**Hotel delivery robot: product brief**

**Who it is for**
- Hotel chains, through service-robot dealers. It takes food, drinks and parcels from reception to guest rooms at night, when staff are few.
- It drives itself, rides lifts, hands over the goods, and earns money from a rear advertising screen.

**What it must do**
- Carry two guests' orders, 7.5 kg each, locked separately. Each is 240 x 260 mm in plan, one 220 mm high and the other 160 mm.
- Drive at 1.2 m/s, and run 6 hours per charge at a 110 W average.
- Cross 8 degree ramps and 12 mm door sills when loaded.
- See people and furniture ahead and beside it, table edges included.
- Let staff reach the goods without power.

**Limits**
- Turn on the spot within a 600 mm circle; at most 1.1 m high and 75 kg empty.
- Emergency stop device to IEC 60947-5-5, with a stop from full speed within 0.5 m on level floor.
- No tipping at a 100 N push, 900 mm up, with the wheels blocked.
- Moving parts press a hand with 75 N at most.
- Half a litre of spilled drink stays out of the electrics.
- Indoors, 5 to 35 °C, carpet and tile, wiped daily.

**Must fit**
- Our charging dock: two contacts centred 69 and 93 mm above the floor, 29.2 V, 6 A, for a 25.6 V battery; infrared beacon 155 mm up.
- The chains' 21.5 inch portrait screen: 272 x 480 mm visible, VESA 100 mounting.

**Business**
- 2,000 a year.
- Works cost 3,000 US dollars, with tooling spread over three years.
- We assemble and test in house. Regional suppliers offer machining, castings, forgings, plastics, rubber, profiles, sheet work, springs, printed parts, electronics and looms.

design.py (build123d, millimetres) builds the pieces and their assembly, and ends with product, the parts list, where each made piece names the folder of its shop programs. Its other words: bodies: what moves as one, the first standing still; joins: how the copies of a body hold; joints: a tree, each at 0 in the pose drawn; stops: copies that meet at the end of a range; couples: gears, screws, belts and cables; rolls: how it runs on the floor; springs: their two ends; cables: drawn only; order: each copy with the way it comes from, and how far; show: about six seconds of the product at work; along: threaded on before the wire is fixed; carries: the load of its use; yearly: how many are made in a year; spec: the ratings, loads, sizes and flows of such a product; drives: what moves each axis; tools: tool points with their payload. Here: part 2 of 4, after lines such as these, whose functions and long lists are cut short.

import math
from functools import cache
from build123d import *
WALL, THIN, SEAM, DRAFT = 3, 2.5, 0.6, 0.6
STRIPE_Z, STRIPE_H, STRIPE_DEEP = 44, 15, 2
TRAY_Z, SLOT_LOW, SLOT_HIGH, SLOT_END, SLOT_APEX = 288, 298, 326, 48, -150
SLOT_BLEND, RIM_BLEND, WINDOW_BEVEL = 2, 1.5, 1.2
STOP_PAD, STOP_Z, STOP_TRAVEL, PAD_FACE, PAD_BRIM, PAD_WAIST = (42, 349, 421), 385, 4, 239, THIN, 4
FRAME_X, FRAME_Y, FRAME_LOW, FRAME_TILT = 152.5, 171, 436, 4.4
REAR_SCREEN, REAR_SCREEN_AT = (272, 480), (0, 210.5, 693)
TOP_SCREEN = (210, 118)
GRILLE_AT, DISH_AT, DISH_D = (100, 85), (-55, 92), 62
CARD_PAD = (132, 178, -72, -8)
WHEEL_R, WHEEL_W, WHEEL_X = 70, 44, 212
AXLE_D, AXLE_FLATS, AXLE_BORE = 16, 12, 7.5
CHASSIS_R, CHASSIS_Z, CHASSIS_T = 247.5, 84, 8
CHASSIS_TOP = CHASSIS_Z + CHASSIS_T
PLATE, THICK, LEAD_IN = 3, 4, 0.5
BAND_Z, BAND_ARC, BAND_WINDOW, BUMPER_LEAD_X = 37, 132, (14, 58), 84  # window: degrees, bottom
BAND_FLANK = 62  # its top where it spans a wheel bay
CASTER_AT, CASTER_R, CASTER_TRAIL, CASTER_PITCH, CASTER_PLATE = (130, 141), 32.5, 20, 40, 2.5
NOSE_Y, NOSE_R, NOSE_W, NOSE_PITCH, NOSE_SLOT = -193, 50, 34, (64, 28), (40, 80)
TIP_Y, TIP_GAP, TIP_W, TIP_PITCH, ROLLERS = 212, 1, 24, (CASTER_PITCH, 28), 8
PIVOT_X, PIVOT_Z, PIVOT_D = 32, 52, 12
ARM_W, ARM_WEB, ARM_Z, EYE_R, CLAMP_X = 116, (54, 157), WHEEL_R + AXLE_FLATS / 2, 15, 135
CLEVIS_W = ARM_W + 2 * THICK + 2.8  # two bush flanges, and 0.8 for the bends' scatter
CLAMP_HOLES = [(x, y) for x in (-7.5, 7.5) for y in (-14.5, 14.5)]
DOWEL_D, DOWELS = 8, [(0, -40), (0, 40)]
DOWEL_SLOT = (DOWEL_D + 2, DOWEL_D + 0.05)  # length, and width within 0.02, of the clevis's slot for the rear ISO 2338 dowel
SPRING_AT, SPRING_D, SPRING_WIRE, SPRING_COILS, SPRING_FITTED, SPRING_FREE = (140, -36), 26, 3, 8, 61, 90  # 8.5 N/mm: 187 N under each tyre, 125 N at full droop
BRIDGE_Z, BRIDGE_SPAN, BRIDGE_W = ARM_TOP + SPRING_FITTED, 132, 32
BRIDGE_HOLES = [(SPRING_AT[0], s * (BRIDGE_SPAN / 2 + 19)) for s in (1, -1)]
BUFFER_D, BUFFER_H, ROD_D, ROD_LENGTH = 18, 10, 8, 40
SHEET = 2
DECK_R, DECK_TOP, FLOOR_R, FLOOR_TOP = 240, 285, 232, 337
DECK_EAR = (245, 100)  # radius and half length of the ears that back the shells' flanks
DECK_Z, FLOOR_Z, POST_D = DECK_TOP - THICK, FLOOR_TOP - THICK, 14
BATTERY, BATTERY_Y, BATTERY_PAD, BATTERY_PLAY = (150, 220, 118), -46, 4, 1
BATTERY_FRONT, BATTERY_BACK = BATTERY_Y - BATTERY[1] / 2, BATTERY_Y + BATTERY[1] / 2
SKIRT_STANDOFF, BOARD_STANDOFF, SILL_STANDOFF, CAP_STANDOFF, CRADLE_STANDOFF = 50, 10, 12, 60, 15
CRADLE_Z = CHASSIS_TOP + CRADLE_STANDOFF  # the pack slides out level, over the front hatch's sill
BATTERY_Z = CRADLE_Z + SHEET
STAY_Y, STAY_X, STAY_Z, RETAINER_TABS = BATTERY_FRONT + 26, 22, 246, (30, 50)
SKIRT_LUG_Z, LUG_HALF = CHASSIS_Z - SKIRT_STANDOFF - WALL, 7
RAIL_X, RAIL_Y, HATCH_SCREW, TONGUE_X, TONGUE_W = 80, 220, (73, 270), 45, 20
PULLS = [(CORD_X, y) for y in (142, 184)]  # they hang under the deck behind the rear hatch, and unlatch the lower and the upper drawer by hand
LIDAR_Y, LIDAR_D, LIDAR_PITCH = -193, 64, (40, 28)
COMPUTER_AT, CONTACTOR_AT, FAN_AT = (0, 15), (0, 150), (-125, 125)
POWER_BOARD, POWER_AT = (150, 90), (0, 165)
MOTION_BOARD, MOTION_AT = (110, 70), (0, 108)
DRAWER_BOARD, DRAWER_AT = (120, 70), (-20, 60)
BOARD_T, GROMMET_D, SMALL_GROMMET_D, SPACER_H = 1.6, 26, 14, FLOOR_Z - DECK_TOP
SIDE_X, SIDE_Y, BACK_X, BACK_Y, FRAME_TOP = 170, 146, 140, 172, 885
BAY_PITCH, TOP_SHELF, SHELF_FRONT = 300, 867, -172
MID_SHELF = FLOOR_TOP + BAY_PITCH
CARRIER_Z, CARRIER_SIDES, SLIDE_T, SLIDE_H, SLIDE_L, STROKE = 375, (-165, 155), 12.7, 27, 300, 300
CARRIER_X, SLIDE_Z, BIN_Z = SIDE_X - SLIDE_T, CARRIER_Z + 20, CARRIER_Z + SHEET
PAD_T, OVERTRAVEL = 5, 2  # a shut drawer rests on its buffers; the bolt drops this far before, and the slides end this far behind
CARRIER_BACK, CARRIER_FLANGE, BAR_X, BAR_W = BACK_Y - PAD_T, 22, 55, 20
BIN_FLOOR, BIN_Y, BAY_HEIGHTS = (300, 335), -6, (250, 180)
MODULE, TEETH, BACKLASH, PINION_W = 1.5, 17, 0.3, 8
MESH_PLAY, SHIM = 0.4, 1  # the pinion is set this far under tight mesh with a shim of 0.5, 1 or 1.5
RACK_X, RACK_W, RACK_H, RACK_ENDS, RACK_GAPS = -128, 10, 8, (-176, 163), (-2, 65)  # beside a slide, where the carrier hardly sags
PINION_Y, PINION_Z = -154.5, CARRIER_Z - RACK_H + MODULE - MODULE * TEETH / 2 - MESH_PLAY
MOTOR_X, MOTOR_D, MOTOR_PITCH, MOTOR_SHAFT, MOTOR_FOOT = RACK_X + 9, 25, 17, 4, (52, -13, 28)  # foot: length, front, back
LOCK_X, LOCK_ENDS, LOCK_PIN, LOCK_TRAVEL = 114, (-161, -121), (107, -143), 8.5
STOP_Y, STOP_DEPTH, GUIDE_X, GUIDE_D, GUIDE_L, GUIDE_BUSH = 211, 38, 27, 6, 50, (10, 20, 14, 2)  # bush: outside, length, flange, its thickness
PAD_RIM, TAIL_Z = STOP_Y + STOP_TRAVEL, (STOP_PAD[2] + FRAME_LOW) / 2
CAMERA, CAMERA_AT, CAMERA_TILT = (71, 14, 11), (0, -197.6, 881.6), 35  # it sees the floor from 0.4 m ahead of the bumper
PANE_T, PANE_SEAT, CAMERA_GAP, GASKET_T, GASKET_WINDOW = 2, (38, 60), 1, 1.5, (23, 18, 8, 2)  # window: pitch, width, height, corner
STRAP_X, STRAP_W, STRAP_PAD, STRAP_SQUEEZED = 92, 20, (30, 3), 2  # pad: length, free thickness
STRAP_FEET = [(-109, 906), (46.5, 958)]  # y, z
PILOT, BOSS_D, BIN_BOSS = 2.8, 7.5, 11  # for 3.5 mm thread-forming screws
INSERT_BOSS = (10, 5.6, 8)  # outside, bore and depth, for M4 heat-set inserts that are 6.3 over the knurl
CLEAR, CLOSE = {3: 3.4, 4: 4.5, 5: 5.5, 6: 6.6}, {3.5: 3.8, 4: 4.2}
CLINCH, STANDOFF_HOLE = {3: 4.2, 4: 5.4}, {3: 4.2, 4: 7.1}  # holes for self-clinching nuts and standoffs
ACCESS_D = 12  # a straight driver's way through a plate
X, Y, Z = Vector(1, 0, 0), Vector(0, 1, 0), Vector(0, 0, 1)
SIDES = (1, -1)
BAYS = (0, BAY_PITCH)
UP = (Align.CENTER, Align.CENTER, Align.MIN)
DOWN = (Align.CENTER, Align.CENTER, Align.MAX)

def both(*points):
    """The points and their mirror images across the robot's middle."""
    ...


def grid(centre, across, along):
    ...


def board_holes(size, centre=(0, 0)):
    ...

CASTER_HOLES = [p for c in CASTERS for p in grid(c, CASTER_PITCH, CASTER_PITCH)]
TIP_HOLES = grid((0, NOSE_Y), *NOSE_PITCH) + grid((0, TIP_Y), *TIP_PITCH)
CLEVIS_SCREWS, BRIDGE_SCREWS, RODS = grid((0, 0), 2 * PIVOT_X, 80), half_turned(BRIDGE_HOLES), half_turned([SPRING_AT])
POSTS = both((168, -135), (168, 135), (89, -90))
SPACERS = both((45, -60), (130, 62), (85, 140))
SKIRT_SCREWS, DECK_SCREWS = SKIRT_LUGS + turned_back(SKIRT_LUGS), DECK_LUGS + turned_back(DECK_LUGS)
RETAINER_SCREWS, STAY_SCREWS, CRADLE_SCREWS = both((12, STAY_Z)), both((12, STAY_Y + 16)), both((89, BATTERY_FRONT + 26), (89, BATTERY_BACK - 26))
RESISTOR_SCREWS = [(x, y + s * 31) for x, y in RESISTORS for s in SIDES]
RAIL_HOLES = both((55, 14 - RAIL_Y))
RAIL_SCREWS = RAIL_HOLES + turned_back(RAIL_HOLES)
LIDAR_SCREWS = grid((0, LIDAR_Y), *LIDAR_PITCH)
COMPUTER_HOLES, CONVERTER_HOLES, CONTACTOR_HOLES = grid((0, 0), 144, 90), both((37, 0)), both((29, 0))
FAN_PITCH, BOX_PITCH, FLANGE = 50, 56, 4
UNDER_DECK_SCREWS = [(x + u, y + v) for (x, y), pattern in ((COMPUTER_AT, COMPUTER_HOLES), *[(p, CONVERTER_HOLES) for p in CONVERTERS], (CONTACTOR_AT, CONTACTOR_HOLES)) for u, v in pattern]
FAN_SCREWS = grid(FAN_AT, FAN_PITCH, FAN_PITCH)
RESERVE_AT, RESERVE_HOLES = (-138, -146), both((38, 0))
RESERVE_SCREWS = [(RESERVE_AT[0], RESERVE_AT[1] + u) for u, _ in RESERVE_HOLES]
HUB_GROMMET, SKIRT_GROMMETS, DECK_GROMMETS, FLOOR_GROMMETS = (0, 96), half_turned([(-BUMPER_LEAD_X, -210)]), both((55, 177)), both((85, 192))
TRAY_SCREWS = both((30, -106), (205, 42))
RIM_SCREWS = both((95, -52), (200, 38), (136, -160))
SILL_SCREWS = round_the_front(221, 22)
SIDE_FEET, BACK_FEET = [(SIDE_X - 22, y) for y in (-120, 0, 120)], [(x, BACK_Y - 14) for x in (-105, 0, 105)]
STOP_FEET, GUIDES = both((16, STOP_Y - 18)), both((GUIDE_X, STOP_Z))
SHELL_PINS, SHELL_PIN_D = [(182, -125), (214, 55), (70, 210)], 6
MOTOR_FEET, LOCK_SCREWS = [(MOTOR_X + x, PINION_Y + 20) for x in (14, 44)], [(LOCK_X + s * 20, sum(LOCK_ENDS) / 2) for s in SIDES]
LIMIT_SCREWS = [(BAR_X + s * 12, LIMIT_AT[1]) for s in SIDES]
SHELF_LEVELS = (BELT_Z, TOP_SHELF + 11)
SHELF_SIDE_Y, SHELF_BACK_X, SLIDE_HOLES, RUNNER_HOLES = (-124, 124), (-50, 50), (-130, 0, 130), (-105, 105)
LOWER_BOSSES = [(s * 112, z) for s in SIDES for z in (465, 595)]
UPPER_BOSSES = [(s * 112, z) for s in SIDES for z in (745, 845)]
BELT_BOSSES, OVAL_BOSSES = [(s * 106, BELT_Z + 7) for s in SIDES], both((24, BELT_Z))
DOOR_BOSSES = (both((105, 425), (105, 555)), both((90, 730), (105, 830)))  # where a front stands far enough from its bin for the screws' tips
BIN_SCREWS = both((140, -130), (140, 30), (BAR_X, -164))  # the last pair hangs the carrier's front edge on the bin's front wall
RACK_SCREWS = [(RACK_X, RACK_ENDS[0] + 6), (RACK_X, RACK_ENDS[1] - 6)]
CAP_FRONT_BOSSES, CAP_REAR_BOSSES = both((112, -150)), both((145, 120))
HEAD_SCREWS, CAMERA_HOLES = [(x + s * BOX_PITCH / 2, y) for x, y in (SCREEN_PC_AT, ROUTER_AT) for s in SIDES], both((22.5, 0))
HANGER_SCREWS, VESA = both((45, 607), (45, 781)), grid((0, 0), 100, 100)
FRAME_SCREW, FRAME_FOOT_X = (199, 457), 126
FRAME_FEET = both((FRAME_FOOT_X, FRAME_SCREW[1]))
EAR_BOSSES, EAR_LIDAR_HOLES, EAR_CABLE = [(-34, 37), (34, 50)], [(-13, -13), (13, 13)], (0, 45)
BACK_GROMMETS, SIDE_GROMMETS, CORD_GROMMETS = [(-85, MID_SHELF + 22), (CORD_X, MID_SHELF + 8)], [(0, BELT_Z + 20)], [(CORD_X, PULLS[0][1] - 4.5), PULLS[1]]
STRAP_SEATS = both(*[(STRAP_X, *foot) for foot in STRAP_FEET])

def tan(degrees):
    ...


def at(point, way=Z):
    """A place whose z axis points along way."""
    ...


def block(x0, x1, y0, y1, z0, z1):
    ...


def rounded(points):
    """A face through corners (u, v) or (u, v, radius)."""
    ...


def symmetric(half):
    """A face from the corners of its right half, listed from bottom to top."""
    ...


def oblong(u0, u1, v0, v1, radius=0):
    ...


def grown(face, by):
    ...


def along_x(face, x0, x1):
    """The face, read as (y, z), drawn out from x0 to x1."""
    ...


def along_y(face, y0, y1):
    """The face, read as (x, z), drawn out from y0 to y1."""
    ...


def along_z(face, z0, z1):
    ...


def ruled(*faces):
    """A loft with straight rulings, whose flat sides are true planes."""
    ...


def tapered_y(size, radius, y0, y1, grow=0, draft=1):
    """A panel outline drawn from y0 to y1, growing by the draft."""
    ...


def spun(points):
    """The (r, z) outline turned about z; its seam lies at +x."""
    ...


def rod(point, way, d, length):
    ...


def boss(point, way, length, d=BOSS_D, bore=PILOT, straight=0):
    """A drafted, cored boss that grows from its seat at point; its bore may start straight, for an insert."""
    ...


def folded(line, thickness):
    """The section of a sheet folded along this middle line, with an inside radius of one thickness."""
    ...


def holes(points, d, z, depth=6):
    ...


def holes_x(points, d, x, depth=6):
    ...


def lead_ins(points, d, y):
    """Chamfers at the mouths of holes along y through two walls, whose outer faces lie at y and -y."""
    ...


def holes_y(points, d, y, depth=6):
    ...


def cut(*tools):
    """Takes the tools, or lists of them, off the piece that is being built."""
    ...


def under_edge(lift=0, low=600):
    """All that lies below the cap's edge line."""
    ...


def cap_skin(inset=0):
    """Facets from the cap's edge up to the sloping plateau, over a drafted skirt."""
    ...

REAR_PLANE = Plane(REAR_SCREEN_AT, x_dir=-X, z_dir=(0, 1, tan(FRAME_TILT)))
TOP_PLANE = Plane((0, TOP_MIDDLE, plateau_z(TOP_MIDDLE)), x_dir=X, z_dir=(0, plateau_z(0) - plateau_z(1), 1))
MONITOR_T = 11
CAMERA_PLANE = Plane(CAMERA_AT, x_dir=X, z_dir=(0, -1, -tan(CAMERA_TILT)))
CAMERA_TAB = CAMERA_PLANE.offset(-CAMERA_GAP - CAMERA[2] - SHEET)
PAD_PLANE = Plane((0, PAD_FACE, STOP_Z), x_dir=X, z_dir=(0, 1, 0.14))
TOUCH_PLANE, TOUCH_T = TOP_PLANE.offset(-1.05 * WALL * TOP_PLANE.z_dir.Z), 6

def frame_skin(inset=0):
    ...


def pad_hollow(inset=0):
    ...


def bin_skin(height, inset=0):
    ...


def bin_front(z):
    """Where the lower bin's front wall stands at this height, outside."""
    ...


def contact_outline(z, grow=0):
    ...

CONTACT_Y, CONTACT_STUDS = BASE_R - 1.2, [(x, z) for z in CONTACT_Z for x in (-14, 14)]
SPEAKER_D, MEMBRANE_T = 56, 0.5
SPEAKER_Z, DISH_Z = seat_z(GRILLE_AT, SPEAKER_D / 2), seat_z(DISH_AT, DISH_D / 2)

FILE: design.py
def window_bevel(plane, size):
    """The bevel round a screen's window, in a face that lies on this plane."""
    rim = lambda out: plane.offset(out) * grown(oblong(-size[0] / 2, size[0] / 2, -size[1] / 2, size[1] / 2, 3), WINDOW_BEVEL + out)
    return ruled(rim(-WALL + 0.8), rim(1))


def make_cap():
    with BuildPart() as part:
        add(cap_skin() - under_edge())
        cut(cap_skin(WALL))
        seats = [boss((*p, TOP_SHELF), Z, 80, *INSERT_BOSS) for p in CAP_FRONT_BOSSES] + [boss((*p, TOP_SHELF + CAP_STANDOFF), Z, 60, *INSERT_BOSS) for p in CAP_REAR_BOSSES]
        seats += [boss(p, Z, 30, *INSERT_BOSS) for p in STRAP_SEATS]
        seats += [spun([(d / 2, 0), (d / 2 + 1.8, 0), (d / 2 + 2.2, 30), (d / 2 - 0.4, 30)]).moved(Pos(*p, z)) for p, d, z in ((GRILLE_AT, SPEAKER_D - 3, SPEAKER_Z), (DISH_AT, DISH_D + 2, DISH_Z))]
        add([s & cap_skin(WALL / 2) for s in seats])
        cut(Solid.extrude(Pos(0, 0, -8) * (TOP_PLANE * oblong(-TOP_SCREEN[0] / 2, TOP_SCREEN[0] / 2, -TOP_SCREEN[1] / 2, TOP_SCREEN[1] / 2, 3)), Z * 16), window_bevel(TOP_PLANE, TOP_SCREEN))
        cut(along_z(oblong(*CARD_PAD, 6), 880, 1000) - cap_skin().moved(Pos(0, 0, -1)))  # card reader's pad
        cut(holes([DISH_AT], DISH_D, 960, 20))
        cut(holes([(GRILLE_AT[0] + 8.5 * i, GRILLE_AT[1] + 7.5 * j) for i in range(-2, 3) for j in range(-2, 3)], 4, 960, 20))
    return part.part


def make_screen_strap():
    """Holds the touchscreen up against the cap through two foam pads"""
    (front, low), (back, high), middle = *STRAP_FEET, TOUCH_PLANE.offset(-TOUCH_T - STRAP_SQUEEZED - PLATE / 2)
    slope, knee = middle.y_dir.Z / middle.y_dir.Y, front + 15
    level = lambda y: middle.origin.Z + (y - middle.origin.Y) * slope
    low, high = low - PLATE / 2, high - PLATE / 2
    with BuildPart() as part:
        add(along_x(folded([(front - 7, low), (knee, low), (knee, level(knee)), ((high - level(0)) / slope, high), (back + 7, high)], PLATE), -STRAP_W / 2, STRAP_W / 2))
        cut(holes([(0, front)], CLEAR[4], low), holes([(0, back)], CLEAR[4], high))
    return part.part


def make_camera_window():
    """The dark pane in the notch under the cap; it is taped to two seats of the top shelf."""
    with BuildPart() as part:
        extrude(symmetric([(62.5, -24, 2), (62.5, -2, 4), (65.4, 3, 2), (65.4, 8, 1)]), PANE_T, dir=Z)
    return part.part


def make_camera_gasket():
    """Foam between pane and camera; its webs keep the projector's light out of the two lenses"""
    w, h, _ = CAMERA
    with BuildPart() as part:
        with BuildSketch():
            RectangleRounded(w, h, 3)
            with GridLocations(GASKET_WINDOW[0], 1, 3, 1):
                RectangleRounded(*GASKET_WINDOW[1:], mode=Mode.SUBTRACT)
        extrude(amount=GASKET_T)
    return part.part


def frame_inside(y):
    return FRAME_X - WALL - (y - FRAME_Y) * tan(DRAFT)


def frame_notch():
    return along_z(symmetric([(143, 160), (142, 177), (120, 177), (114, 190), (100, 197)]), FRAME_LOW - 30, FRAME_LOW + 12)


def make_rear_frame():
    with BuildPart() as part:
        add(frame_skin())
        chamfer(part.faces().sort_by(Axis.Y)[-1].edges(), 2)
        cut(frame_skin(WALL), block(-200, 200, 0, FRAME_Y, 400, 1000))
        cut(Solid.extrude(Pos(0, -8, 0) * (REAR_PLANE * oblong(-REAR_SCREEN[0] / 2, REAR_SCREEN[0] / 2, -REAR_SCREEN[1] / 2, REAR_SCREEN[1] / 2, 3)), Y * 16), window_bevel(REAR_PLANE, REAR_SCREEN))
        cut(frame_notch())  # way for the back plate, the loom and a release cord
        cut([h for s in SIDES for h in holes_x([FRAME_SCREW], CLEAR[3], s * FRAME_X)])
    return part.part


PLUNGER_D, PLUNGER_END, GUIDE_END = 18, PAD_FACE - 8, PAD_FACE - 5


def make_stop_pad():
    """A slap stops the robot; to reset, fingers hook behind the brim and pull."""
    with BuildPart() as part:
        add(tapered_y(STOP_PAD, 13, PAD_RIM - 20, PAD_FACE + 16, 0, -1.5).split(PAD_PLANE, Keep.BOTTOM).split(PAD_PLANE.offset(-PAD_BRIM), Keep.TOP))
        fillet(part.faces().sort_by(Axis(PAD_PLANE.origin, PAD_PLANE.z_dir))[-1].edges(), 2)
        add(tapered_y(STOP_PAD, 13, PAD_RIM, PAD_FACE + 16, -PAD_WAIST, DRAFT).split(PAD_PLANE.offset(-PAD_BRIM + 1), Keep.BOTTOM))
        cut(pad_hollow())
        sockets = [boss((0, PLUNGER_END - 9, STOP_Z), Y, 20, PLUNGER_D + 3.6, PLUNGER_D + 0.22)]
        sockets += [boss((x, GUIDE_END - 14, z), Y, 20, GUIDE_D + 4, GUIDE_D + 0.32) for x, z in GUIDES]
        add([s & pad_hollow(1) for s in sockets])  # for the button and the two guide pins
    return part.part


def bin_notch(top):
    return along_y(symmetric([(45, top - 9, 20), (80, top + 1)]), -220, 220)


def cargo_bin(bay):
    height = BAY_HEIGHTS[bay]
    top = BIN_Z + THIN + height
    with BuildPart() as part:
        add(bin_skin(height))
        cut(bin_skin(height + 10, THIN))
        cut(bin_notch(top))  # passes under the oval
        add([boss((*p, BIN_Z + BIN_BOSS), -Z, BIN_BOSS - 1, bore=0) for p in BIN_SCREWS])  # blind, so that the floor holds a spill
        cut([Solid.make_cone(PILOT / 2, PILOT / 2 - 0.1, BIN_BOSS - 2, Plane((*p, BIN_Z))) for p in BIN_SCREWS])
        cut(holes_y([(x, z - BAYS[bay]) for x, z in DOOR_BOSSES[bay]], CLOSE[4], bin_front(BIN_Z)))
    return part.part


def make_lower_bin():
    return cargo_bin(0)


def make_upper_bin():
    return cargo_bin(1)


# ---------------------------------------------------------------- chassis and suspension
BAND_R, WHEEL_BAY = CHASSIS_R + PLATE, ((114, ARM_W / 2 + 2), (ARM_WEB[1] + 2, WHEEL_R + 8))  # inner edge and half length, for the arm and for the wheel


def make_chassis_plate():
    with BuildPart() as part:
        with BuildSketch(Plane.XY.offset(CHASSIS_Z)):
            Circle(CHASSIS_R)
            for edge, half in WHEEL_BAY:
                with Locations(both((edge + 80, 0))):
                    RectangleRounded(160, 2 * half, 6, mode=Mode.SUBTRACT)
            with Locations((0, CHASSIS_R + 4.5)):
                RectangleRounded(56, 20, 4, mode=Mode.SUBTRACT)  # charging studs
            with Locations((0, NOSE_Y)):
                RectangleRounded(*NOSE_SLOT, 3, mode=Mode.SUBTRACT)
        extrude(amount=CHASSIS_T)
        bore = lambda points, d: holes(points, d, CHASSIS_Z, 2 * CHASSIS_T)
        cut(bore(POSTS, CLEAR[6]), bore(CLEVIS_SCREWS + BRIDGE_SCREWS, 6), bore(CASTER_HOLES + TIP_HOLES, 5), bore(DOWELS, DOWEL_D))
        cut(bore(CRADLE_SCREWS + SKIRT_SCREWS + RESERVE_SCREWS, 4), bore(board_holes(POWER_BOARD, POWER_AT) + RESISTOR_SCREWS, 3))
        cut(bore([HUB_GROMMET], GROMMET_D), bore(SKIRT_GROMMETS, SMALL_GROMMET_D), bore(DECK_SCREWS + RAIL_HOLES, ACCESS_D))
    return part.part


BAND_NOTCH = (4, STRIPE_Z + 8, math.degrees(math.asin(BUMPER_LEAD_X / BAND_R)))  # degrees, top, degrees from the middle


def make_bumper_band():
    """Stands 0.5 behind the bumper strip's groove, and leads a knock into the chassis plate; the two bands close to a ring round the wheels."""
    def arc(degrees, low, high, middle=0):
        return Solid.revolve(Plane.XZ.rotated((0, 0, -90 - middle - degrees / 2)) * oblong(CHASSIS_R, BAND_R, low, high), degrees, Axis.Z)
    with BuildPart() as part:
        add([arc(BAND_ARC, BAND_Z, CHASSIS_TOP), arc(180, BAND_Z, BAND_FLANK)])
        cut(arc(*BAND_WINDOW, CHASSIS_TOP))  # charging studs
        cut(arc(BAND_NOTCH[0], BAND_Z, *BAND_NOTCH[1:]))  # stands well clear of the strip's lead
    return part.part


def make_swing_arm():
    y, z, (root, tip) = (ARM_W - THICK) / 2, ARM_Z + THICK / 2, ARM_WEB
    nose, low, high = PIVOT_X - EYE_R, PIVOT_Z - EYE_R, PIVOT_Z + EYE_R
    with BuildPart() as part:
        add(along_x(folded([(-y, 30), (-y, z), (y, z), (y, 30)], THICK), 0, tip + 5))
        add(along_y(rounded([(root, 90), (root, high, 3), (nose, high, 14), (nose, low, 14), (70, low, 30), (tip, PIVOT_Z, 6), (tip, 90)]), -70, 70), mode=Mode.INTERSECT)
        cut(holes_y([(PIVOT_X, PIVOT_Z)], PIVOT_D + 2, 0, 70), lead_ins([(PIVOT_X, PIVOT_Z)], PIVOT_D + 2, ARM_W / 2), holes([(CLAMP_X + u, v) for u, v in CLAMP_HOLES], CLEAR[5], ARM_Z))
        with BuildSketch(Plane.XY.offset(ARM_Z)):
            with Locations((SPRING_AT[0] - 1, SPRING_AT[1])):
                SlotCenterToCenter(4, ROD_D + 1)
        extrude(amount=THICK, mode=Mode.SUBTRACT)
    return part.part


CLAMP_GAP, CLAMP_H, CLAMP_W, CLAMP_L = 0.3, 21, 44, 32


def clamp_section():
    top, groove = AXLE_FLATS / 2 - CLAMP_GAP, AXLE_D / 2 + 0.15
    return [(CLAMP_W / 2, top - CLAMP_H), (CLAMP_W / 2, top), (groove, top), (groove, -AXLE_FLATS / 2), (-groove, -AXLE_FLATS / 2), (-groove, top), (-CLAMP_W / 2, top), (-CLAMP_W / 2, top - CLAMP_H)]


def make_axle_clamp():
    """Draws the hub motor's flats against the arm."""
    with BuildPart() as part:
        extrude(Plane.YZ * rounded(clamp_section()), CLAMP_L / 2, both=True)
        cut(holes(CLAMP_HOLES, CLEAR[5], 0, CLAMP_H))
    return part.part


def make_clamp_plate():
    """Backs the arm's web over the axle, and takes the clamp's screws."""
    with BuildPart() as part:
        extrude(oblong(-CLAMP_L / 2, CLAMP_L / 2, -CLAMP_W / 2, CLAMP_W / 2, 4), CHASSIS_T, dir=Z)
        cut(holes(CLAMP_HOLES, 5, 0, 2 * CHASSIS_T))
    return part.part


def make_clevis():
    """Carries both pivots, so that the wheels run parallel; the hubs' leads pass between its eyes."""
    y, z, eyes = (CLEVIS_W - THICK) / 2, CHASSIS_Z - THICK / 2, both((PIVOT_X, PIVOT_Z))
    inner, outer, low, high = PIVOT_X - EYE_R, PIVOT_X + EYE_R, PIVOT_Z - EYE_R, PIVOT_Z + EYE_R
    with BuildPart() as part:
        add(along_x(folded([(-y, 30), (-y, z), (y, z), (y, 30)], THICK), -60, 60))
        add(along_y(symmetric([(inner, high, 6), (inner, low, 14), (outer, low, 14), (outer, 90)]), -70, 70), mode=Mode.INTERSECT)
        cut(holes_y(eyes, PIVOT_D, 0, 70), lead_ins(eyes, PIVOT_D, CLEVIS_W / 2), holes(CLEVIS_SCREWS, CLEAR[6], z), holes(DOWELS[:1], DOWEL_D, z))
        with BuildSketch(Plane.XY.offset(CHASSIS_Z - THICK)):
            with Locations(DOWELS[1]):
                SlotOverall(*DOWEL_SLOT, rotation=90)  # the front dowel places the clevis; the rear one only keeps it from turning
        extrude(amount=THICK, mode=Mode.SUBTRACT)
    return part.part


PIN_D, PIN_HEAD, PIN_GROOVE, PIN_LENGTH = PIVOT_D - 0.05, (16, 3), (10, 1.25, CLEVIS_W + 0.4), CLEVIS_W + 5


def make_pivot_pin():
    with BuildPart() as part:
        r, (head_d, head_h), (groove_d, groove_w, groove_z) = PIN_D / 2, PIN_HEAD, PIN_GROOVE  # groove for a DIN 6799 size 10 clip
        revolve(Plane.XZ * rounded([(0, -head_h), (head_d / 2, -head_h), (head_d / 2, 0), (r, 0), (r, groove_z), (groove_d / 2, groove_z), (groove_d / 2, groove_z + groove_w),
                                    (r, groove_z + groove_w), (r, PIN_LENGTH - 0.8), (r - 0.8, PIN_LENGTH), (0, PIN_LENGTH)]), Axis.Z)
    return part.part


def make_spring_bridge():
    low, high, leg, x = CHASSIS_TOP + THICK / 2, BRIDGE_Z + THICK / 2, BRIDGE_SPAN / 2, SPRING_AT[0]
    with BuildPart() as part:
        add(along_x(folded([(-leg - 29, low), (-leg, low), (-leg, high), (leg, high), (leg, low), (leg + 29, low)], THICK), x - BRIDGE_W / 2, x + BRIDGE_W / 2))
        cut(holes(BRIDGE_HOLES, CLEAR[6], low), holes([SPRING_AT], CLEAR[6], high))
    return part.part


def make_spring():
    with BuildPart() as part:
        Cylinder(SPRING_D / 2, SPRING_FITTED, align=UP)
        Hole(SPRING_D / 2 - SPRING_WIRE)
    return part.part


POST_H, POST_THREAD, POST_DRILL, POST_CHAMFER = DECK_Z - CHASSIS_TOP, 15, 19, 0.5


def pillar(height):
    with BuildPart() as part:
        Cylinder(POST_D / 2, height, align=UP)
        chamfer(part.edges().filter_by(GeomType.CIRCLE), POST_CHAMFER)
        bore = spun([(0, 0), (3, 0), (3, POST_THREAD), (2.5, POST_THREAD), (2.5, POST_DRILL), (0, POST_DRILL + 2.5 / tan(70))])  # M6
        cut(bore, bore.moved(at((0, 0, height), -Z)))
    return part.part


def make_deck_post():
    return pillar(POST_H)


def make_spacer():
    return pillar(SPACER_H)


def retainer_tabs(grow, y0, y1, z0, z1):
    return [block(s * (RETAINER_TABS[0] - grow), s * (RETAINER_TABS[1] + grow), y0, y1, z0, z1) for s in SIDES]


def make_battery_cradle():
    """Open to the front; its flanges guide the pack's sides and stop its back."""
    x, y, z = (BATTERY[0] + SHEET) / 2 + BATTERY_PLAY, BATTERY_BACK + SHEET / 2, CRADLE_Z + SHEET / 2
    with BuildPart() as part:
        add(along_x(folded([(BATTERY_FRONT - 14, z), (y, z), (y, z + 20)], SHEET), -68, 68))
        add(along_y(folded([(-x, z + 20), (-x, z), (x, z), (x, z + 20)], SHEET), BATTERY_Y - 60, BATTERY_Y + 60))
        add([along_z(oblong(-100, 100, v - 14, v + 14, 4), CRADLE_Z, BATTERY_Z) for _, v in CRADLE_SCREWS[:2]])
        cut(holes(CRADLE_SCREWS, CLEAR[4], z), along_z(oblong(-45, 45, BATTERY_Y - 70, BATTERY_Y + 70, 8), CRADLE_Z, BATTERY_Z))
        cut(retainer_tabs(0.3, BATTERY_FRONT - SHEET - 0.4, BATTERY_FRONT + 0.4, CRADLE_Z, BATTERY_Z))
    return part.part


BATTERY_TOP = BATTERY_Z + BATTERY[2]


def make_battery_retainer():
    """Hooks into the cradle, closes its front, and presses the pack down through a foam pad."""
    y, high, back = BATTERY_FRONT - SHEET / 2, BATTERY_TOP + BATTERY_PAD + SHEET / 2, STAY_Y - SHEET / 2
    with BuildPart() as part:
        add(along_x(folded([(y, BATTERY_Z + 0.5), (y, high), (back, high), (back, STAY_Z + 8)], SHEET), -68, 68))
        add(retainer_tabs(0, BATTERY_FRONT - SHEET, BATTERY_FRONT, CRADLE_Z - 3, BATTERY_Z + 1))
        cut(along_y(oblong(-56, 56, BATTERY_Z + 20, BATTERY_TOP - 10, 8), y - 2, y + 2), holes_y(RETAINER_SCREWS, CLEAR[4], back, 2))  # the pack's handle and plugs stand in the window
    return part.part


def make_retainer_stay():
    """Hangs under the deck; the retainer's screws face the front hatch."""
    y, z = STAY_Y + SHEET / 2, DECK_Z - SHEET / 2
    with BuildPart() as part:
        add(along_x(folded([(y + 24, z), (y, z), (y, STAY_Z - 8)], SHEET), -STAY_X, STAY_X))
        cut(holes(STAY_SCREWS, CLEAR[4], z, 2), holes_y(RETAINER_SCREWS, CLINCH[4], y, 2))
    return part.part


def windows(z, *boxes):
    """Lightening holes (x0, x1, y0, y1) in a level plate, on both sides."""
    return [along_z(oblong(*sorted((s * x0, s * x1)), y0, y1, 10), z - 1, z + THICK + 1) for x0, x1, y0, y1 in boxes for s in SIDES]

def make_deck():
    with BuildPart() as part:
        with Locations((0, 0, DECK_Z)):
            Cylinder(DECK_R, THICK, align=UP)
        add(rod((0, 0, DECK_Z), Z, 2 * DECK_EAR[0], THICK) & block(-300, 300, -DECK_EAR[1], DECK_EAR[1], DECK_Z, DECK_TOP))
        cut([block(x - 10, x + 10, y + math.copysign(LUG_HALF + 1, y), math.copysign(300, y), DECK_Z, DECK_TOP) for x, y in DECK_SCREWS])  # room for the lugs' roots
        cut(holes(POSTS + SPACERS + PULLS, CLEAR[6], DECK_Z), holes(DECK_SCREWS + TRAY_SCREWS + RAIL_SCREWS + STAY_SCREWS + UNDER_DECK_SCREWS, 4, DECK_Z))
        cut(holes(FAN_SCREWS + board_holes(MOTION_BOARD, MOTION_AT), 3, DECK_Z))
        cut(holes(DECK_GROMMETS, GROMMET_D, DECK_Z), holes([FAN_AT], 56, DECK_Z), holes([(0, LIDAR_Y)], LIDAR_D + 4, DECK_Z))
        cut(windows(DECK_Z, (60, 140, -175, -112), (120, 205, -95, -45), (95, 185, -5, 38), (-50, 50, -35, 55)))
    return part.part


def rail(depth):
    """An angle under the deck that a hatch is screwed to."""
    y, z = SHEET / 2 - RAIL_Y, DECK_Z - SHEET / 2
    with BuildPart() as part:
        add(along_x(folded([(y + depth, z), (y, z), (y, HATCH_SCREW[1] - 8)], SHEET), -RAIL_X, RAIL_X))
        cut(holes(RAIL_HOLES, CLEAR[4], z, 2), holes_y(both(HATCH_SCREW), CLINCH[3], y, 2))
    return part.part


def make_hatch_rail():
    return rail(21)


def make_lidar_shelf():
    """The front hatch's rail; the lidar comes down with it, and out by the hatch."""
    with BuildPart() as part:
        add(rail(62))
        cut(holes(LIDAR_SCREWS, CLEAR[3], DECK_Z), along_z(oblong(-11, 11, LIDAR_Y + 9, LIDAR_Y + 27, 5), DECK_Z - SHEET, DECK_Z))  # its plug
    return part.part


def make_contact_bar():
    with BuildPart() as part:
        extrude(contact_outline(0), SHEET)
        cut(holes([(x, 0) for x, _ in CONTACT_STUDS[:2]], 3, 0))  # for M3 clinch studs
    return part.part


# ---------------------------------------------------------------- frame and drawer drives
def make_floor_plate():
    with BuildPart() as part:
        with BuildSketch(Plane.XY.offset(FLOOR_Z)):
            Circle(FLOOR_R)
            with Locations((0, FLOOR_R)):
                RectangleRounded(120, 26, 4, mode=Mode.SUBTRACT)  # switch pocket
            with Locations((0, 70)):
                RectangleRounded(140, 150, 10, mode=Mode.SUBTRACT)  # air from the fan, and the way to the motion board
        extrude(amount=THICK)
        cut(holes(SPACERS, CLEAR[6], FLOOR_Z), holes(FLOOR_GROMMETS, GROMMET_D, FLOOR_Z), holes(CORD_GROMMETS, SMALL_GROMMET_D, FLOOR_Z))
        cut(holes(LIMIT_SCREWS, 3, FLOOR_Z), holes(both(*SHELL_PINS), SHELL_PIN_D, FLOOR_Z))
        cut(holes(RIM_SCREWS + SILL_SCREWS + both(*SIDE_FEET) + BACK_FEET + STOP_FEET + MOTOR_FEET + LOCK_SCREWS, 4, FLOOR_Z))
        cut(windows(FLOOR_Z, (165, 205, -90, 15), (80, 128, -35, 42), (-30, 30, -112, -20)))
    return part.part


SHELF_SIDE_HOLES = [(y, z) for z in SHELF_LEVELS for y in SHELF_SIDE_Y]
SHELF_BACK_HOLES = [(x, z) for z in SHELF_LEVELS for x in SHELF_BACK_X]
SLIDE_SCREWS, RUNNER_SCREWS = [[(y, SLIDE_Z + bay) for bay in BAYS for y in row] for row in (SLIDE_HOLES, RUNNER_HOLES)]


def make_side_plate():
    x, z = SIDE_X + SHEET / 2, FLOOR_TOP + SHEET / 2
    with BuildPart() as part:
        add(along_y(folded([(SIDE_X - 30, z), (x, z), (x, FRAME_TOP)], SHEET), -SIDE_Y, SIDE_Y))
        cut([along_x(oblong(-88, 88, low, high, 12), SIDE_X - 1, SIDE_X + 5) for low, high in ((430, 610), (730, 853))])  # the upper one gives reach to the ear's screws
        cut(holes(SIDE_FEET, CLEAR[4], z, 2), holes_x(SHELF_SIDE_HOLES, CLEAR[4], x), holes_x(LOWER_BOSSES + UPPER_BOSSES + BELT_BOSSES, CLOSE[4], x))
        cut(holes_x(SLIDE_SCREWS, CLINCH[4], x), holes_x(RUNNER_SCREWS, ACCESS_D, x))
        cut(holes_x(SIDE_GROMMETS, SMALL_GROMMET_D, x))  # leads of the lights
    return part.part


def make_back_plate():
    y, z = BACK_Y + SHEET / 2, FLOOR_TOP + SHEET / 2
    with BuildPart() as part:
        add(along_x(folded([(BACK_Y - 22, z), (y, z), (y, FRAME_TOP)], SHEET), -BACK_X, BACK_X))
        cut([along_y(oblong(-65, 65, low, high, 12), BACK_Y - 1, BACK_Y + 5) for low, high in ((425, 585), (675, 762), (800, 850))])
        cut([along_y(oblong(x - 16, x + 16, TOP_SHELF - 25, FRAME_TOP + 20, 8), BACK_Y - 1, BACK_Y + 5) for x in (-90, 90)])  # loom to the head
        cut(holes(BACK_FEET, CLEAR[4], z, 2), holes_y(SHELF_BACK_HOLES + HANGER_SCREWS + FRAME_FEET, CLEAR[4], y), holes_y(BACK_GROMMETS, GROMMET_D, y))
        cut(holes_y([(0, STOP_Z)], 32, y))  # the stop switch's terminals
    return part.part


def shelf(top, flange, level, front_flange):
    """A tray with flanges up at the sides and the back, which the side and back plates are screwed to."""
    x, y, z = SIDE_X - SHEET / 2, BACK_Y - SHEET / 2, top - SHEET / 2
    with BuildPart() as part:
        add(along_y(folded([(-x, top + flange), (-x, z), (x, z), (x, top + flange)], SHEET), -135, 135))
        add(along_x(folded([(0, z), (y, z), (y, top + flange)], SHEET), -64, 64))
        add(along_z(oblong(-155, 155, -155, 160, 12), top - SHEET, top))
        if front_flange:
            add(along_x(folded([(SHELF_FRONT + SHEET / 2, top + flange), (SHELF_FRONT + SHEET / 2, z), (0, z)], SHEET), -135, 135))
        cut([h for s in SIDES for h in holes_x([(v, level) for v in SHELF_SIDE_Y], CLINCH[4], s * x)], holes_y([(u, level) for u in SHELF_BACK_X], CLINCH[4], y))
    return part.part


def make_middle_shelf():
    with BuildPart() as part:
        add(shelf(MID_SHELF, 22, SHELF_LEVELS[0], True))
        cut([along_x(oblong(y - 5, y + 5, z - 5, z + 15, 4), s * (SIDE_X - 5), s * (SIDE_X + 5)) for s in SIDES for y, z in BELT_BOSSES], holes_y(OVAL_BOSSES, CLOSE[4], SHELF_FRONT))
        cut(holes(MOTOR_FEET + LOCK_SCREWS, CLINCH[4], MID_SHELF), holes(LIMIT_SCREWS + board_holes(DRAWER_BOARD, DRAWER_AT), CLINCH[3], MID_SHELF))
    return part.part


def make_top_shelf():
    z, tab = TOP_SHELF - SHEET / 2, CAMERA_TAB.offset(SHEET / 2)
    def leaning(plane, x0, x1):
        tip = plane.origin + plane.y_dir * 4.5
        return along_x(folded([(tip.Y, tip.Z), (tip.Y + (tip.Z - z) * tan(CAMERA_TILT), z), (-100, z)], SHEET), x0, x1)
    with BuildPart() as part:
        add(shelf(TOP_SHELF, FRAME_TOP - TOP_SHELF, SHELF_LEVELS[1], False))
        add(along_z(oblong(-130, 130, -162, -100, 6), TOP_SHELF - SHEET, TOP_SHELF))
        add(leaning(tab, -28, 28))  # camera's tab
        add([leaning(CAMERA_PLANE.offset(-SHEET / 2), s * PANE_SEAT[0], s * PANE_SEAT[1]) for s in SIDES])  # seats of its window
        cut(holes(CAP_FRONT_BOSSES + CAP_REAR_BOSSES + HEAD_SCREWS, CLEAR[4], TOP_SHELF), [tab.location * h for h in holes(CAMERA_HOLES, CLEAR[3], 0, 2)])
    return part.part


def make_drawer_carrier():
    """A tray that is open to the front; the flange across its back stiffens it, and meets the buffers."""
    x, y, z = CARRIER_X - SHEET / 2, CARRIER_BACK - SHEET / 2, CARRIER_Z + SHEET / 2
    with BuildPart() as part:
        add(along_y(folded([(-x, SLIDE_Z + 10), (-x, z), (x, z), (x, SLIDE_Z + 10)], SHEET), *CARRIER_SIDES))
        add(along_x(folded([(0, z), (y, z), (y, CARRIER_Z + CARRIER_FLANGE)], SHEET), -145, 145))
        add(along_z(oblong(RACK_X - 10, 10 - RACK_X, RACK_ENDS[0], 0, 4), CARRIER_Z, BIN_Z))
        cut(windows(CARRIER_Z, (BAR_W / 2 - BAR_X, BAR_X - BAR_W / 2, -130, 135), (BAR_X + BAR_W / 2, 115, -130, 135)))
        cut(holes(BIN_SCREWS, CLOSE[3.5], z), holes(RACK_SCREWS, STANDOFF_HOLE[3], z), holes([LOCK_PIN], STANDOFF_HOLE[4], z))
        cut([h for s in SIDES for h in holes_x([(v, SLIDE_Z) for v in RUNNER_HOLES], CLINCH[4], s * x)])
    return part.part


def make_motor_bracket():
    x, z, (length, front, back) = MOTOR_X - SHEET / 2, FLOOR_TOP + SHIM + SHEET / 2, MOTOR_FOOT
    with BuildPart() as part:
        add(along_y(folded([(MOTOR_X + length, z), (x, z), (x, PINION_Z + 10)], SHEET), PINION_Y + front, PINION_Y + back))
        cut(holes(MOTOR_FEET, CLOSE[4], z, 2), holes_x([(PINION_Y, PINION_Z)], 7.2, x), holes_x([(PINION_Y + s * MOTOR_PITCH / 2, PINION_Z) for s in SIDES], CLEAR[3], x))
    return part.part


def make_motor_shim():
    """Sets the depth of mesh; the bracket's screws are reached through a window of the carrier."""
    length, front, back = MOTOR_FOOT
    with BuildPart() as part:
        extrude(Pos(0, 0, FLOOR_TOP) * oblong(MOTOR_X + SHEET, MOTOR_X + length, PINION_Y + front, PINION_Y + back, 1), SHIM, dir=Z)
        cut(holes(MOTOR_FEET, CLEAR[4], FLOOR_TOP))
    return part.part


PITCH, RACK_LINE, COUNTERSINK, RACK_HOLE = math.pi * MODULE, CARRIER_Z - RACK_H + MODULE, 6.8, 4.5


def make_rack():
    with BuildPart() as part:
        add(block(RACK_X - RACK_W / 2, RACK_X + RACK_W / 2, *RACK_ENDS, CARRIER_Z - RACK_H, CARRIER_Z))
        flank = lambda y, side, up: (y + side * (PITCH / 4 - up * MODULE * tan(20)), RACK_LINE + up * MODULE)
        gaps = [PINION_Y + k * PITCH for k in range(RACK_GAPS[0], RACK_GAPS[1] + 1)]
        cut([along_x(rounded([flank(y, -1, -1.1), flank(y, 1, -1.1), flank(y, 1, 1.25), flank(y, -1, 1.25)]), RACK_X - 6, RACK_X + 6) for y in gaps])
        with Locations([at((*p, CARRIER_Z - RACK_H), -Z) for p in RACK_SCREWS]):
            CounterSinkHole(RACK_HOLE / 2, COUNTERSINK / 2, counter_sink_angle=90)  # over the carrier's standoffs
    return part.part


def gear_outline():
    pitch_r = MODULE * TEETH / 2
    base_r, root_r = pitch_r * math.cos(math.radians(20)), pitch_r - 1.25 * MODULE
    involute = lambda r: math.tan(a := math.acos(min(base_r / r, 1))) - a
    half = lambda r: (PITCH / 2 - BACKLASH) / (2 * pitch_r) + involute(pitch_r) - involute(r)
    polar = lambda r, a: Vector(r * math.cos(a), r * math.sin(a))
    edges, radii = [], (base_r, pitch_r, pitch_r + MODULE)
    for k in range(TEETH):
        a, step = 2 * math.pi * k / TEETH, 2 * math.pi / TEETH
        rise, fall = [polar(r, a - half(r)) for r in radii], [polar(r, a + half(r)) for r in reversed(radii)]
        feet = [polar(root_r, a + turn) for turn in (-half(base_r) - 0.008, half(base_r) + 0.008, step - half(base_r) - 0.008)]
        edges += [Edge.make_line(feet[0], rise[0]), Edge.make_three_point_arc(*rise), Edge.make_line(rise[2], fall[0]),
                  Edge.make_three_point_arc(*fall), Edge.make_line(fall[2], feet[1]), Edge.make_line(feet[1], feet[2])]
    return Face(Wire(edges))


HUB_D, HUB_L = 12, 6


def make_pinion():
    with BuildPart() as part:
        extrude(gear_outline(), PINION_W, dir=Z)
        Cylinder(HUB_D / 2, PINION_W + HUB_L, align=UP)
        Hole(MOTOR_SHAFT / 2)
        cut(Solid.make_cone(MOTOR_SHAFT / 2 + LEAD_IN, MOTOR_SHAFT / 2 - LEAD_IN, 2 * LEAD_IN))
        cut(rod((0, 0, PINION_W + HUB_L / 2), X, 3, HUB_D))  # M3 set screw
    return part.part


def make_stop_bracket():
    """Holds the switch and the pad's two guide bushes; the pad's rim lands on it, so that no blow goes into the switch."""
    y, z = STOP_Y - THICK / 2, FLOOR_TOP + THICK / 2
    with BuildPart() as part:
        add(along_x(folded([(STOP_Y - 27, z), (y, z), (y, TAIL_Z + 4)], THICK), PAD_WAIST - STOP_PAD[0], STOP_PAD[0] - PAD_WAIST))
        cut(holes_y(GUIDES, GUIDE_BUSH[0], y))
        cut(holes(STOP_FEET, CLEAR[4], z, 3), holes_y([(0, STOP_Z)], 22.3, y))  # the 22 mm hole of IEC 60947-5-1
    return part.part


MONITOR_BACK = REAR_PLANE.offset(-WALL - MONITOR_T)


def make_screen_hanger():
    """A hat section from the upright back plate to the leaning screen's VESA 100 face."""
    foot, top = BACK_Y + 1.5 * SHEET, MONITOR_BACK.offset(-SHEET / 2).origin
    crown = lambda z: (top.Y - (z - top.Z) * tan(FRAME_TILT), z)
    low, high = HANGER_SCREWS[0][1], HANGER_SCREWS[1][1]
    with BuildPart() as part:
        add(along_x(folded([(foot, low - 9), (foot, low + 14), crown(low + 14), crown(high - 14), (foot, high - 14), (foot, high + 9)], SHEET), -62, 62))
        cut(holes_y(HANGER_SCREWS, CLINCH[4], foot, 2), [MONITOR_BACK.location * h for h in holes(VESA, CLEAR[4], 0)])
    return part.part


FRAME_EAR_X = frame_inside(FRAME_SCREW[0] + 7) - 0.04


def make_frame_bracket():
    """Ties a lower corner of the rear frame to the back plate."""
    x, y = FRAME_EAR_X - SHEET / 2, BACK_Y + 1.5 * SHEET
    with BuildPart() as part:
        add(along_z(folded([(FRAME_FOOT_X - 9, y), (x, y), (x, FRAME_SCREW[0] + 7)], SHEET), -8, 8))
        cut(holes_y([(FRAME_FOOT_X, 0)], CLINCH[4], y, 2), holes_x([(FRAME_SCREW[0], 0)], CLINCH[3], x, 2))
    return part.part


def board(size):
    with BuildPart() as part:
        with BuildSketch():
            RectangleRounded(*size, 3)
            with Locations(board_holes(size)):
                Circle(1.6, mode=Mode.SUBTRACT)
        extrude(amount=BOARD_T)
    return part.part


def make_power_board():
    return board(POWER_BOARD)


def make_motion_board():
    return board(MOTION_BOARD)


def make_drawer_board():
    return board(DRAWER_BOARD)


def tube(bore, d, z0, z1):
    return spun([(bore / 2, z0), (d / 2, z0), (d / 2, z1), (bore / 2, z1)])


HUB_SLOTS, HUB_STACK, HUB_BEARINGS, AXLE_END = 18, (-24, 8), (-47, 8), CLAMP_X - 23 - WHEEL_X
STACK_MIDDLE, STACK_L = sum(HUB_STACK) / 2, HUB_STACK[1] - HUB_STACK[0]


def make_hub_stator():
    low, high = HUB_STACK
    with BuildPart() as part:
        revolve(Plane.XZ * rounded([(0, AXLE_END), (7.5, AXLE_END), (AXLE_D / 2, AXLE_END + 0.5), (AXLE_D / 2, -53), (8.5, -53), (8.5, -37), (11, -37), (11, -10), (23, -10), (23, low), (29, low),
                                    (29, high), (23, high), (23, -6), (11, -6), (11, high), (8.5, high), (8.5, 18), (0, 18)]), Axis.Z)
        with BuildSketch(Plane.XY.offset(low)):
            with PolarLocations(37, HUB_SLOTS):
                Rectangle(18, 5)
            with PolarLocations(47, HUB_SLOTS):
                Rectangle(2.6, 13)
        extrude(amount=STACK_L)
        cut([block(-9, 9, s * AXLE_FLATS / 2, s * 9, AXLE_END, -53.5) for s in SIDES], rod((0, 0, AXLE_END), Z, AXLE_BORE, -30 - AXLE_END))
    return part.part


def make_hub_winding():
    with BuildPart() as part:
        with Locations((0, 0, STACK_MIDDLE)), PolarLocations(37.5, HUB_SLOTS):
            Box(14, 10, STACK_L + 7)
        add(tube(62, 68, HUB_STACK[0] - 4.5, HUB_STACK[0] - 2))
        with Locations((0, 0, STACK_MIDDLE)), PolarLocations(37.5, HUB_SLOTS):
            Box(15, 5, STACK_L, mode=Mode.SUBTRACT)
    return part.part


def make_hub_drive():
    """The servo drive and magnetic encoder inside the hub."""
    return tube(46, 88, HUB_STACK[0] - 6.1, HUB_STACK[0] - 4.5)


def make_hub_brake():
    """Coil and armature on the axle; without current, springs press the armature on the cover."""
    return spun([(11, -35), (24, -35), (24, -41), (36, -41), (36, -43.7), (49, -43.7), (49, -32), (11, -32)])


def make_hub_rotor():
    with BuildPart() as part:
        revolve(Plane.XZ * rounded([(0, 19), (15, 19), (15, 18), (17.5, 18), (17.5, 8), (20.5, 8), (20.5, 18), (52.5, 18), (52.5, -44), (58, -44), (58, 20), (50, 22), (0, 22)]), Axis.Z)
        with Locations((0, 0, STACK_MIDDLE)), PolarLocations(51, 20):
            Box(3.6, 13, STACK_L + 1)  # magnets
    return part.part


def make_hub_cover():
    with BuildPart() as part:
        revolve(Plane.XZ * rounded([(9, -49), (22, -49), (26, -47), (58, -47), (58, -44), (20.5, -44), (20.5, -37), (17.5, -37), (17.5, -47), (15, -47), (15, -47.6), (9, -47.6)]), Axis.Z)
        with Locations((0, 0, -47)), PolarLocations(54, 6):
            Cylinder(2.7, 1.6, align=DOWN)  # screw heads
    return part.part


def make_hub_tyre():
    half = WHEEL_W / 2
    return spun([(58, -half), (WHEEL_R, -half, 8), (WHEEL_R, half, 8), (58, half)])


CASTER_RACE = CHASSIS_Z - 9


def make_caster_plate():
    with BuildPart() as part:
        add([along_z(oblong(-28, 28, -28, 28, 6), CHASSIS_Z - CASTER_PLATE, CHASSIS_Z), rod((0, 0, CASTER_RACE), Z, 38, 7)])
        cut(holes(grid((0, 0), CASTER_PITCH, CASTER_PITCH), CLEAR[5], CHASSIS_Z), tube(0, 12.1, CASTER_RACE, CHASSIS_Z), tube(0, 18, CHASSIS_Z - 3, CHASSIS_Z))
    return part.part


def make_caster_fork():
    with BuildPart() as part:
        add([tube(0, 38, CASTER_RACE - 5, CASTER_RACE - 0.05), tube(0, 12, CASTER_RACE - 1, CHASSIS_Z - 2), tube(0, 17, CHASSIS_Z - 2.95, CHASSIS_Z - 1)])
        leg = rounded([(-12, CASTER_RACE - 3), (CASTER_TRAIL - 8, CASTER_R - 9, 6), (CASTER_TRAIL + 11, CASTER_R - 9, 6), (14, CASTER_RACE - 3)])
        add([along_x(leg, s * 12.2, s * 14.7) for s in SIDES])
        add(rod((-15, CASTER_TRAIL, CASTER_R), X, 8, 30))
    return part.part


def make_caster_wheel():
    return spun([(4.03, -12), (10, -12), (10, -6), (23, -6), (23, -11), (CASTER_R, -11, 5), (CASTER_R, 11, 5), (23, 11), (23, 6), (10, 6), (10, 12), (4.03, 12)])


TIP_Z = CASTER_R + TIP_GAP


def make_anti_tip_fork():
    with BuildPart() as part:
        add(along_z(oblong(-28, 28, -22, 22, 6), CHASSIS_Z - CASTER_PLATE, CHASSIS_Z))
        leg = symmetric([(9, TIP_Z - 9, 6), (20, CHASSIS_Z - 1)])
        add([along_x(leg, s * 12.2, s * 14.7) for s in SIDES])
        add(rod((-15, 0, TIP_Z), X, 8, 30))
        cut(holes(grid((0, 0), *TIP_PITCH), CLEAR[5], CHASSIS_Z))
    return part.part


def make_nose_fork():
    """Two angle cheeks on the axle bolt; the wheel reaches up through the chassis."""
    cheek = NOSE_W / 2 + 0.2
    with BuildPart() as part:
        add([block(s * cheek, s * (NOSE_PITCH[0] / 2 + 7), -22, 22, CHASSIS_Z - CASTER_PLATE, CHASSIS_Z) for s in SIDES])
        leg = symmetric([(10, NOSE_R - 9, 6), (22, CHASSIS_Z - 1)])
        add([along_x(leg, s * cheek, s * (cheek + CASTER_PLATE)) for s in SIDES])
        add(rod((-cheek - 3, 0, NOSE_R), X, 8, 2 * cheek + 6))
        cut(holes(grid((0, 0), *NOSE_PITCH), CLEAR[5], CHASSIS_Z))
    return part.part


def omni_wheel(radius, width):
    """Two staggered rows of barrel rollers make up its circle; they are drawn as part of it"""
    girth, end = width / 4 - 0.5, Vector(radius, 0).rotate(Axis.Z, 104 / ROLLERS)
    foot, other = Vector(radius - girth, end.Y), lambda p: Vector(p.X, -p.Y)
    outline = Wire([Edge.make_three_point_arc(other(end), (radius, 0), end), Edge.make_line(end, foot), Edge.make_line(foot, other(foot)), Edge.make_line(other(foot), other(end))])
    roller = Solid.revolve(Face(outline), 360, Axis(foot, Y))
    with BuildPart() as part:
        add([tube(8.06, 20, -width / 2, width / 2), tube(8.06, 2 * (radius - girth) + 4, -width / 4 - 2, width / 4 + 2)])
        for s, stagger in ((1, 0), (-1, 180 / ROLLERS)):
            with Locations((0, 0, s * width / 4)), PolarLocations(0, ROLLERS, stagger):
                add(roller)
    return part.part


def make_guide_bush():
    outside, length, flange, lip = GUIDE_BUSH
    bore, seat = GUIDE_D / 2 + 0.05, outside / 2 + 0.02
    return spun([(bore + LEAD_IN, -lip), (flange / 2, -lip), (flange / 2, 0), (seat, 0), (seat, length - lip - LEAD_IN), (seat - LEAD_IN, length - lip), (bore, length - lip), (bore, LEAD_IN - lip)])


def make_pivot_bush():
    bore, seat = PIVOT_D / 2, PIVOT_D / 2 + 1.02
    return spun([(bore + LEAD_IN, -1), (10, -1), (10, 0), (seat, 0), (seat, THICK - 0.3), (seat - 0.3, THICK), (bore + 0.3, THICK), (bore, THICK - 0.3), (bore, LEAD_IN - 1)])


def make_buffer():
    return tube(ROD_D - 0.25, BUFFER_D, 0, BUFFER_H)


def make_guide_rod():
    """A shoulder screw, thread up."""
    with BuildPart() as part:
        add([tube(0, 13, -ROD_LENGTH - 5.5, -ROD_LENGTH), tube(0, ROD_D, -ROD_LENGTH, 0), tube(0, 6, 0, 11)])
        extrude(hexagon(4, -ROD_LENGTH - 5.5), 3, dir=Z, mode=Mode.SUBTRACT)
    return part.part


def case(size, radius, tapped, d=4, fins=0):
    """A housed unit that stands on z = 0: tapped holes in that face, fins on the other, sockets in its ends."""
    w, l, h = size
    with BuildPart() as part:
        extrude(oblong(-w / 2, w / 2, -l / 2, l / 2, radius), h, dir=Z)
        add([block(x - wide / 2, x + wide / 2, side * l / 2, side * (l / 2 + 5), h / 2 - 5, h / 2 + 4) for x, side, wide in SOCKETS[size].values()])
        cut([block(x - 2.5, x + 2.5, -l, l, h - 5, h) for x in ((k - (fins - 1) / 2) * 8 for k in range(fins))], holes(tapped, d, 0, 8))
    return part.part


def flanged(size, radius, screws, fins=0):
    """A housed unit with a mounting flange."""
    x, y = screws[0][0] + 7, screws[0][1] + 8
    with BuildPart() as part:
        add([case(size, radius, [], fins=fins), along_z(oblong(-x, x, -y, y, 3), 0, FLANGE)])
        cut(holes(screws, CLEAR[4], 0))
    return part.part


BATTERY_PLUG, GAUGE_PLUG = (-36, -BATTERY[1] / 2 - 10, 86), (40, -BATTERY[1] / 2 - 8, 86)


def make_battery():
    front = -BATTERY[1] / 2
    with BuildPart() as part:
        Box(*BATTERY, align=UP)
        fillet(part.edges(), 4)
        for plug, wide, high in ((BATTERY_PLUG, 30, 16), (GAUGE_PLUG, 14, 10)):  # keyed plugs
            with Locations(plug):
                Box(wide, front - plug[1], high, align=(Align.CENTER, Align.MIN, Align.CENTER))
        add(along_z(folded([(-48, front + 1), (-48, front - 32), (48, front - 32), (48, front + 1)], 4), 44, 64))  # handle
    return part.part


COMPUTER, CONVERTER, CONTACTOR, RESERVE, SCREEN_PC, ROUTER = (130, 120, 48), (60, 74, 30), (44, 40, 46), (62, 34, 58), (110, 90, 24), (76, 56, 22)
SOCKETS = {  # x, end, width
    COMPUTER: {"network": (-40, 1, 16), "power": (14, 1, 14), "service": (40, 1, 16), "lidar": (0, -1, 16)},
    CONVERTER: {"power": (0, 1, 24)},
    CONTACTOR: {"poles": (0, 1, 24), "coil": (0, -1, 10)},
    RESERVE: {"power": (0, -1, 14)},
    SCREEN_PC: {"power": (-40, 1, 14), "monitor": (-14, 1, 16), "network": (14, 1, 16), "speaker": (40, 1, 10),
                "left lidar": (-44, -1, 12), "touchscreen": (-22, -1, 14), "microphone": (0, -1, 12), "camera": (22, -1, 12), "right lidar": (44, -1, 12)},
    ROUTER: {"screen": (-18, 1, 16), "base": (18, 1, 16), "Wi-Fi": (-22, -1, 7), "4G": (0, -1, 7), "4G second": (22, -1, 7)},
}
BOX_HOLES, LIDAR_HOLES, CAMERA_PLUG = both((BOX_PITCH / 2, 0)), grid((0, 0), *LIDAR_PITCH), (32, -2, -4)


def make_computer():
    return flanged(COMPUTER, 6, COMPUTER_HOLES, fins=14)


def make_converter():
    return flanged(CONVERTER, 4, CONVERTER_HOLES, fins=6)


def make_contactor():
    return flanged(CONTACTOR, 8, CONTACTOR_HOLES)


def make_reserve_battery():
    """Releases the wheel brakes when the main pack is flat."""
    return flanged(RESERVE, 4, RESERVE_HOLES)


def make_screen_computer():
    return case(SCREEN_PC, 5, BOX_HOLES, fins=11)


def make_router():
    return case(ROUTER, 4, BOX_HOLES)


def make_depth_camera():
    """Back at z = 0, lenses at the top; its field is 87 by 58 degrees."""
    w, h, deep = CAMERA
    with BuildPart() as part:
        extrude(oblong(-w / 2, w / 2, -h / 2, h / 2, 3), deep, dir=Z)
        with Locations(CAMERA_PLUG):
            Box(6, 8, -CAMERA_PLUG[2], align=UP)
        cut(holes(CAMERA_HOLES, 3, 0, 6))
    return part.part


def make_brake_resistor():
    with BuildPart() as part:
        add([block(-14, 14, -25, 25, 0, 15), block(-6, 6, -35, 35, 0, 3)])
        cut(holes([(0, s * 31) for s in SIDES], CLEAR[3], 0), [block(x - 1, x + 1, -25, 25, 12, 15) for x in (-8, -3, 3, 8)])
    return part.part


def make_fan():
    with BuildPart() as part:
        extrude(oblong(-30, 30, -30, 30, 4), 15, dir=Z)
        cut(tube(24, 57, 0, 15), holes(grid((0, 0), FAN_PITCH, FAN_PITCH), CLEAR[3], 8, 9))
        with Locations((0, 0, 7)), PolarLocations(19.5, 7):
            Box(19, 10, 1.2, rotation=(40, 0, 0))
    return part.part


def make_lidar():
    with BuildPart() as part:
        r, high = LIDAR_D / 2, SLOT_HIGH - DECK_Z - 1.5
        revolve(Plane.XZ * rounded([(0, 0), (r, 0), (r, 20), (28, 22), (26.5, high, 2), (0, high)]), Axis.Z)
        cut(holes(LIDAR_HOLES, 3, 0, 8))
    return part.part


def make_ear_lidar():
    with BuildPart() as part:
        extrude(oblong(-19, 19, -19, 19, 6), 21, dir=Z)
        Cylinder(17.5, 35, align=UP)
        cut(holes(EAR_LIDAR_HOLES, 3, 0, 8))
    return part.part


def led_bar(length):
    with BuildPart() as part:
        Box(length, 10, 1.6, align=UP)
        with GridLocations(16, 1, int(length / 16), 1):
            Box(5, 5, 3, align=UP)
    return part.part


def make_floor_light():
    with BuildPart() as part:
        revolve(Plane.XZ.rotated((0, 0, -140)) * oblong(236, 242, CHASSIS_Z - 3, CHASSIS_Z), Axis.Z, 100)
    return part.part


SLIDE_STRIP, SLIDE_END = 1.2, SLIDE_L / 2


def slide_member(web, lips, inner, outer, fixing, access, back=SLIDE_END - OVERTRAVEL):
    """A rolled channel: its web's x, its lips' x, and their heights inside and outside; the balls are drawn as part of a lip"""
    with BuildPart() as part:
        add([block(web - SLIDE_STRIP, web, -SLIDE_END, back, -outer, outer), *[block(*lips, -SLIDE_END, back, s * inner, s * outer) for s in SIDES]])
        cut(holes_x([(y, 0) for y in fixing], CLOSE[4], web, 2), holes_x([(y, 0) for y in access], 9, web, 2))
    return part.part
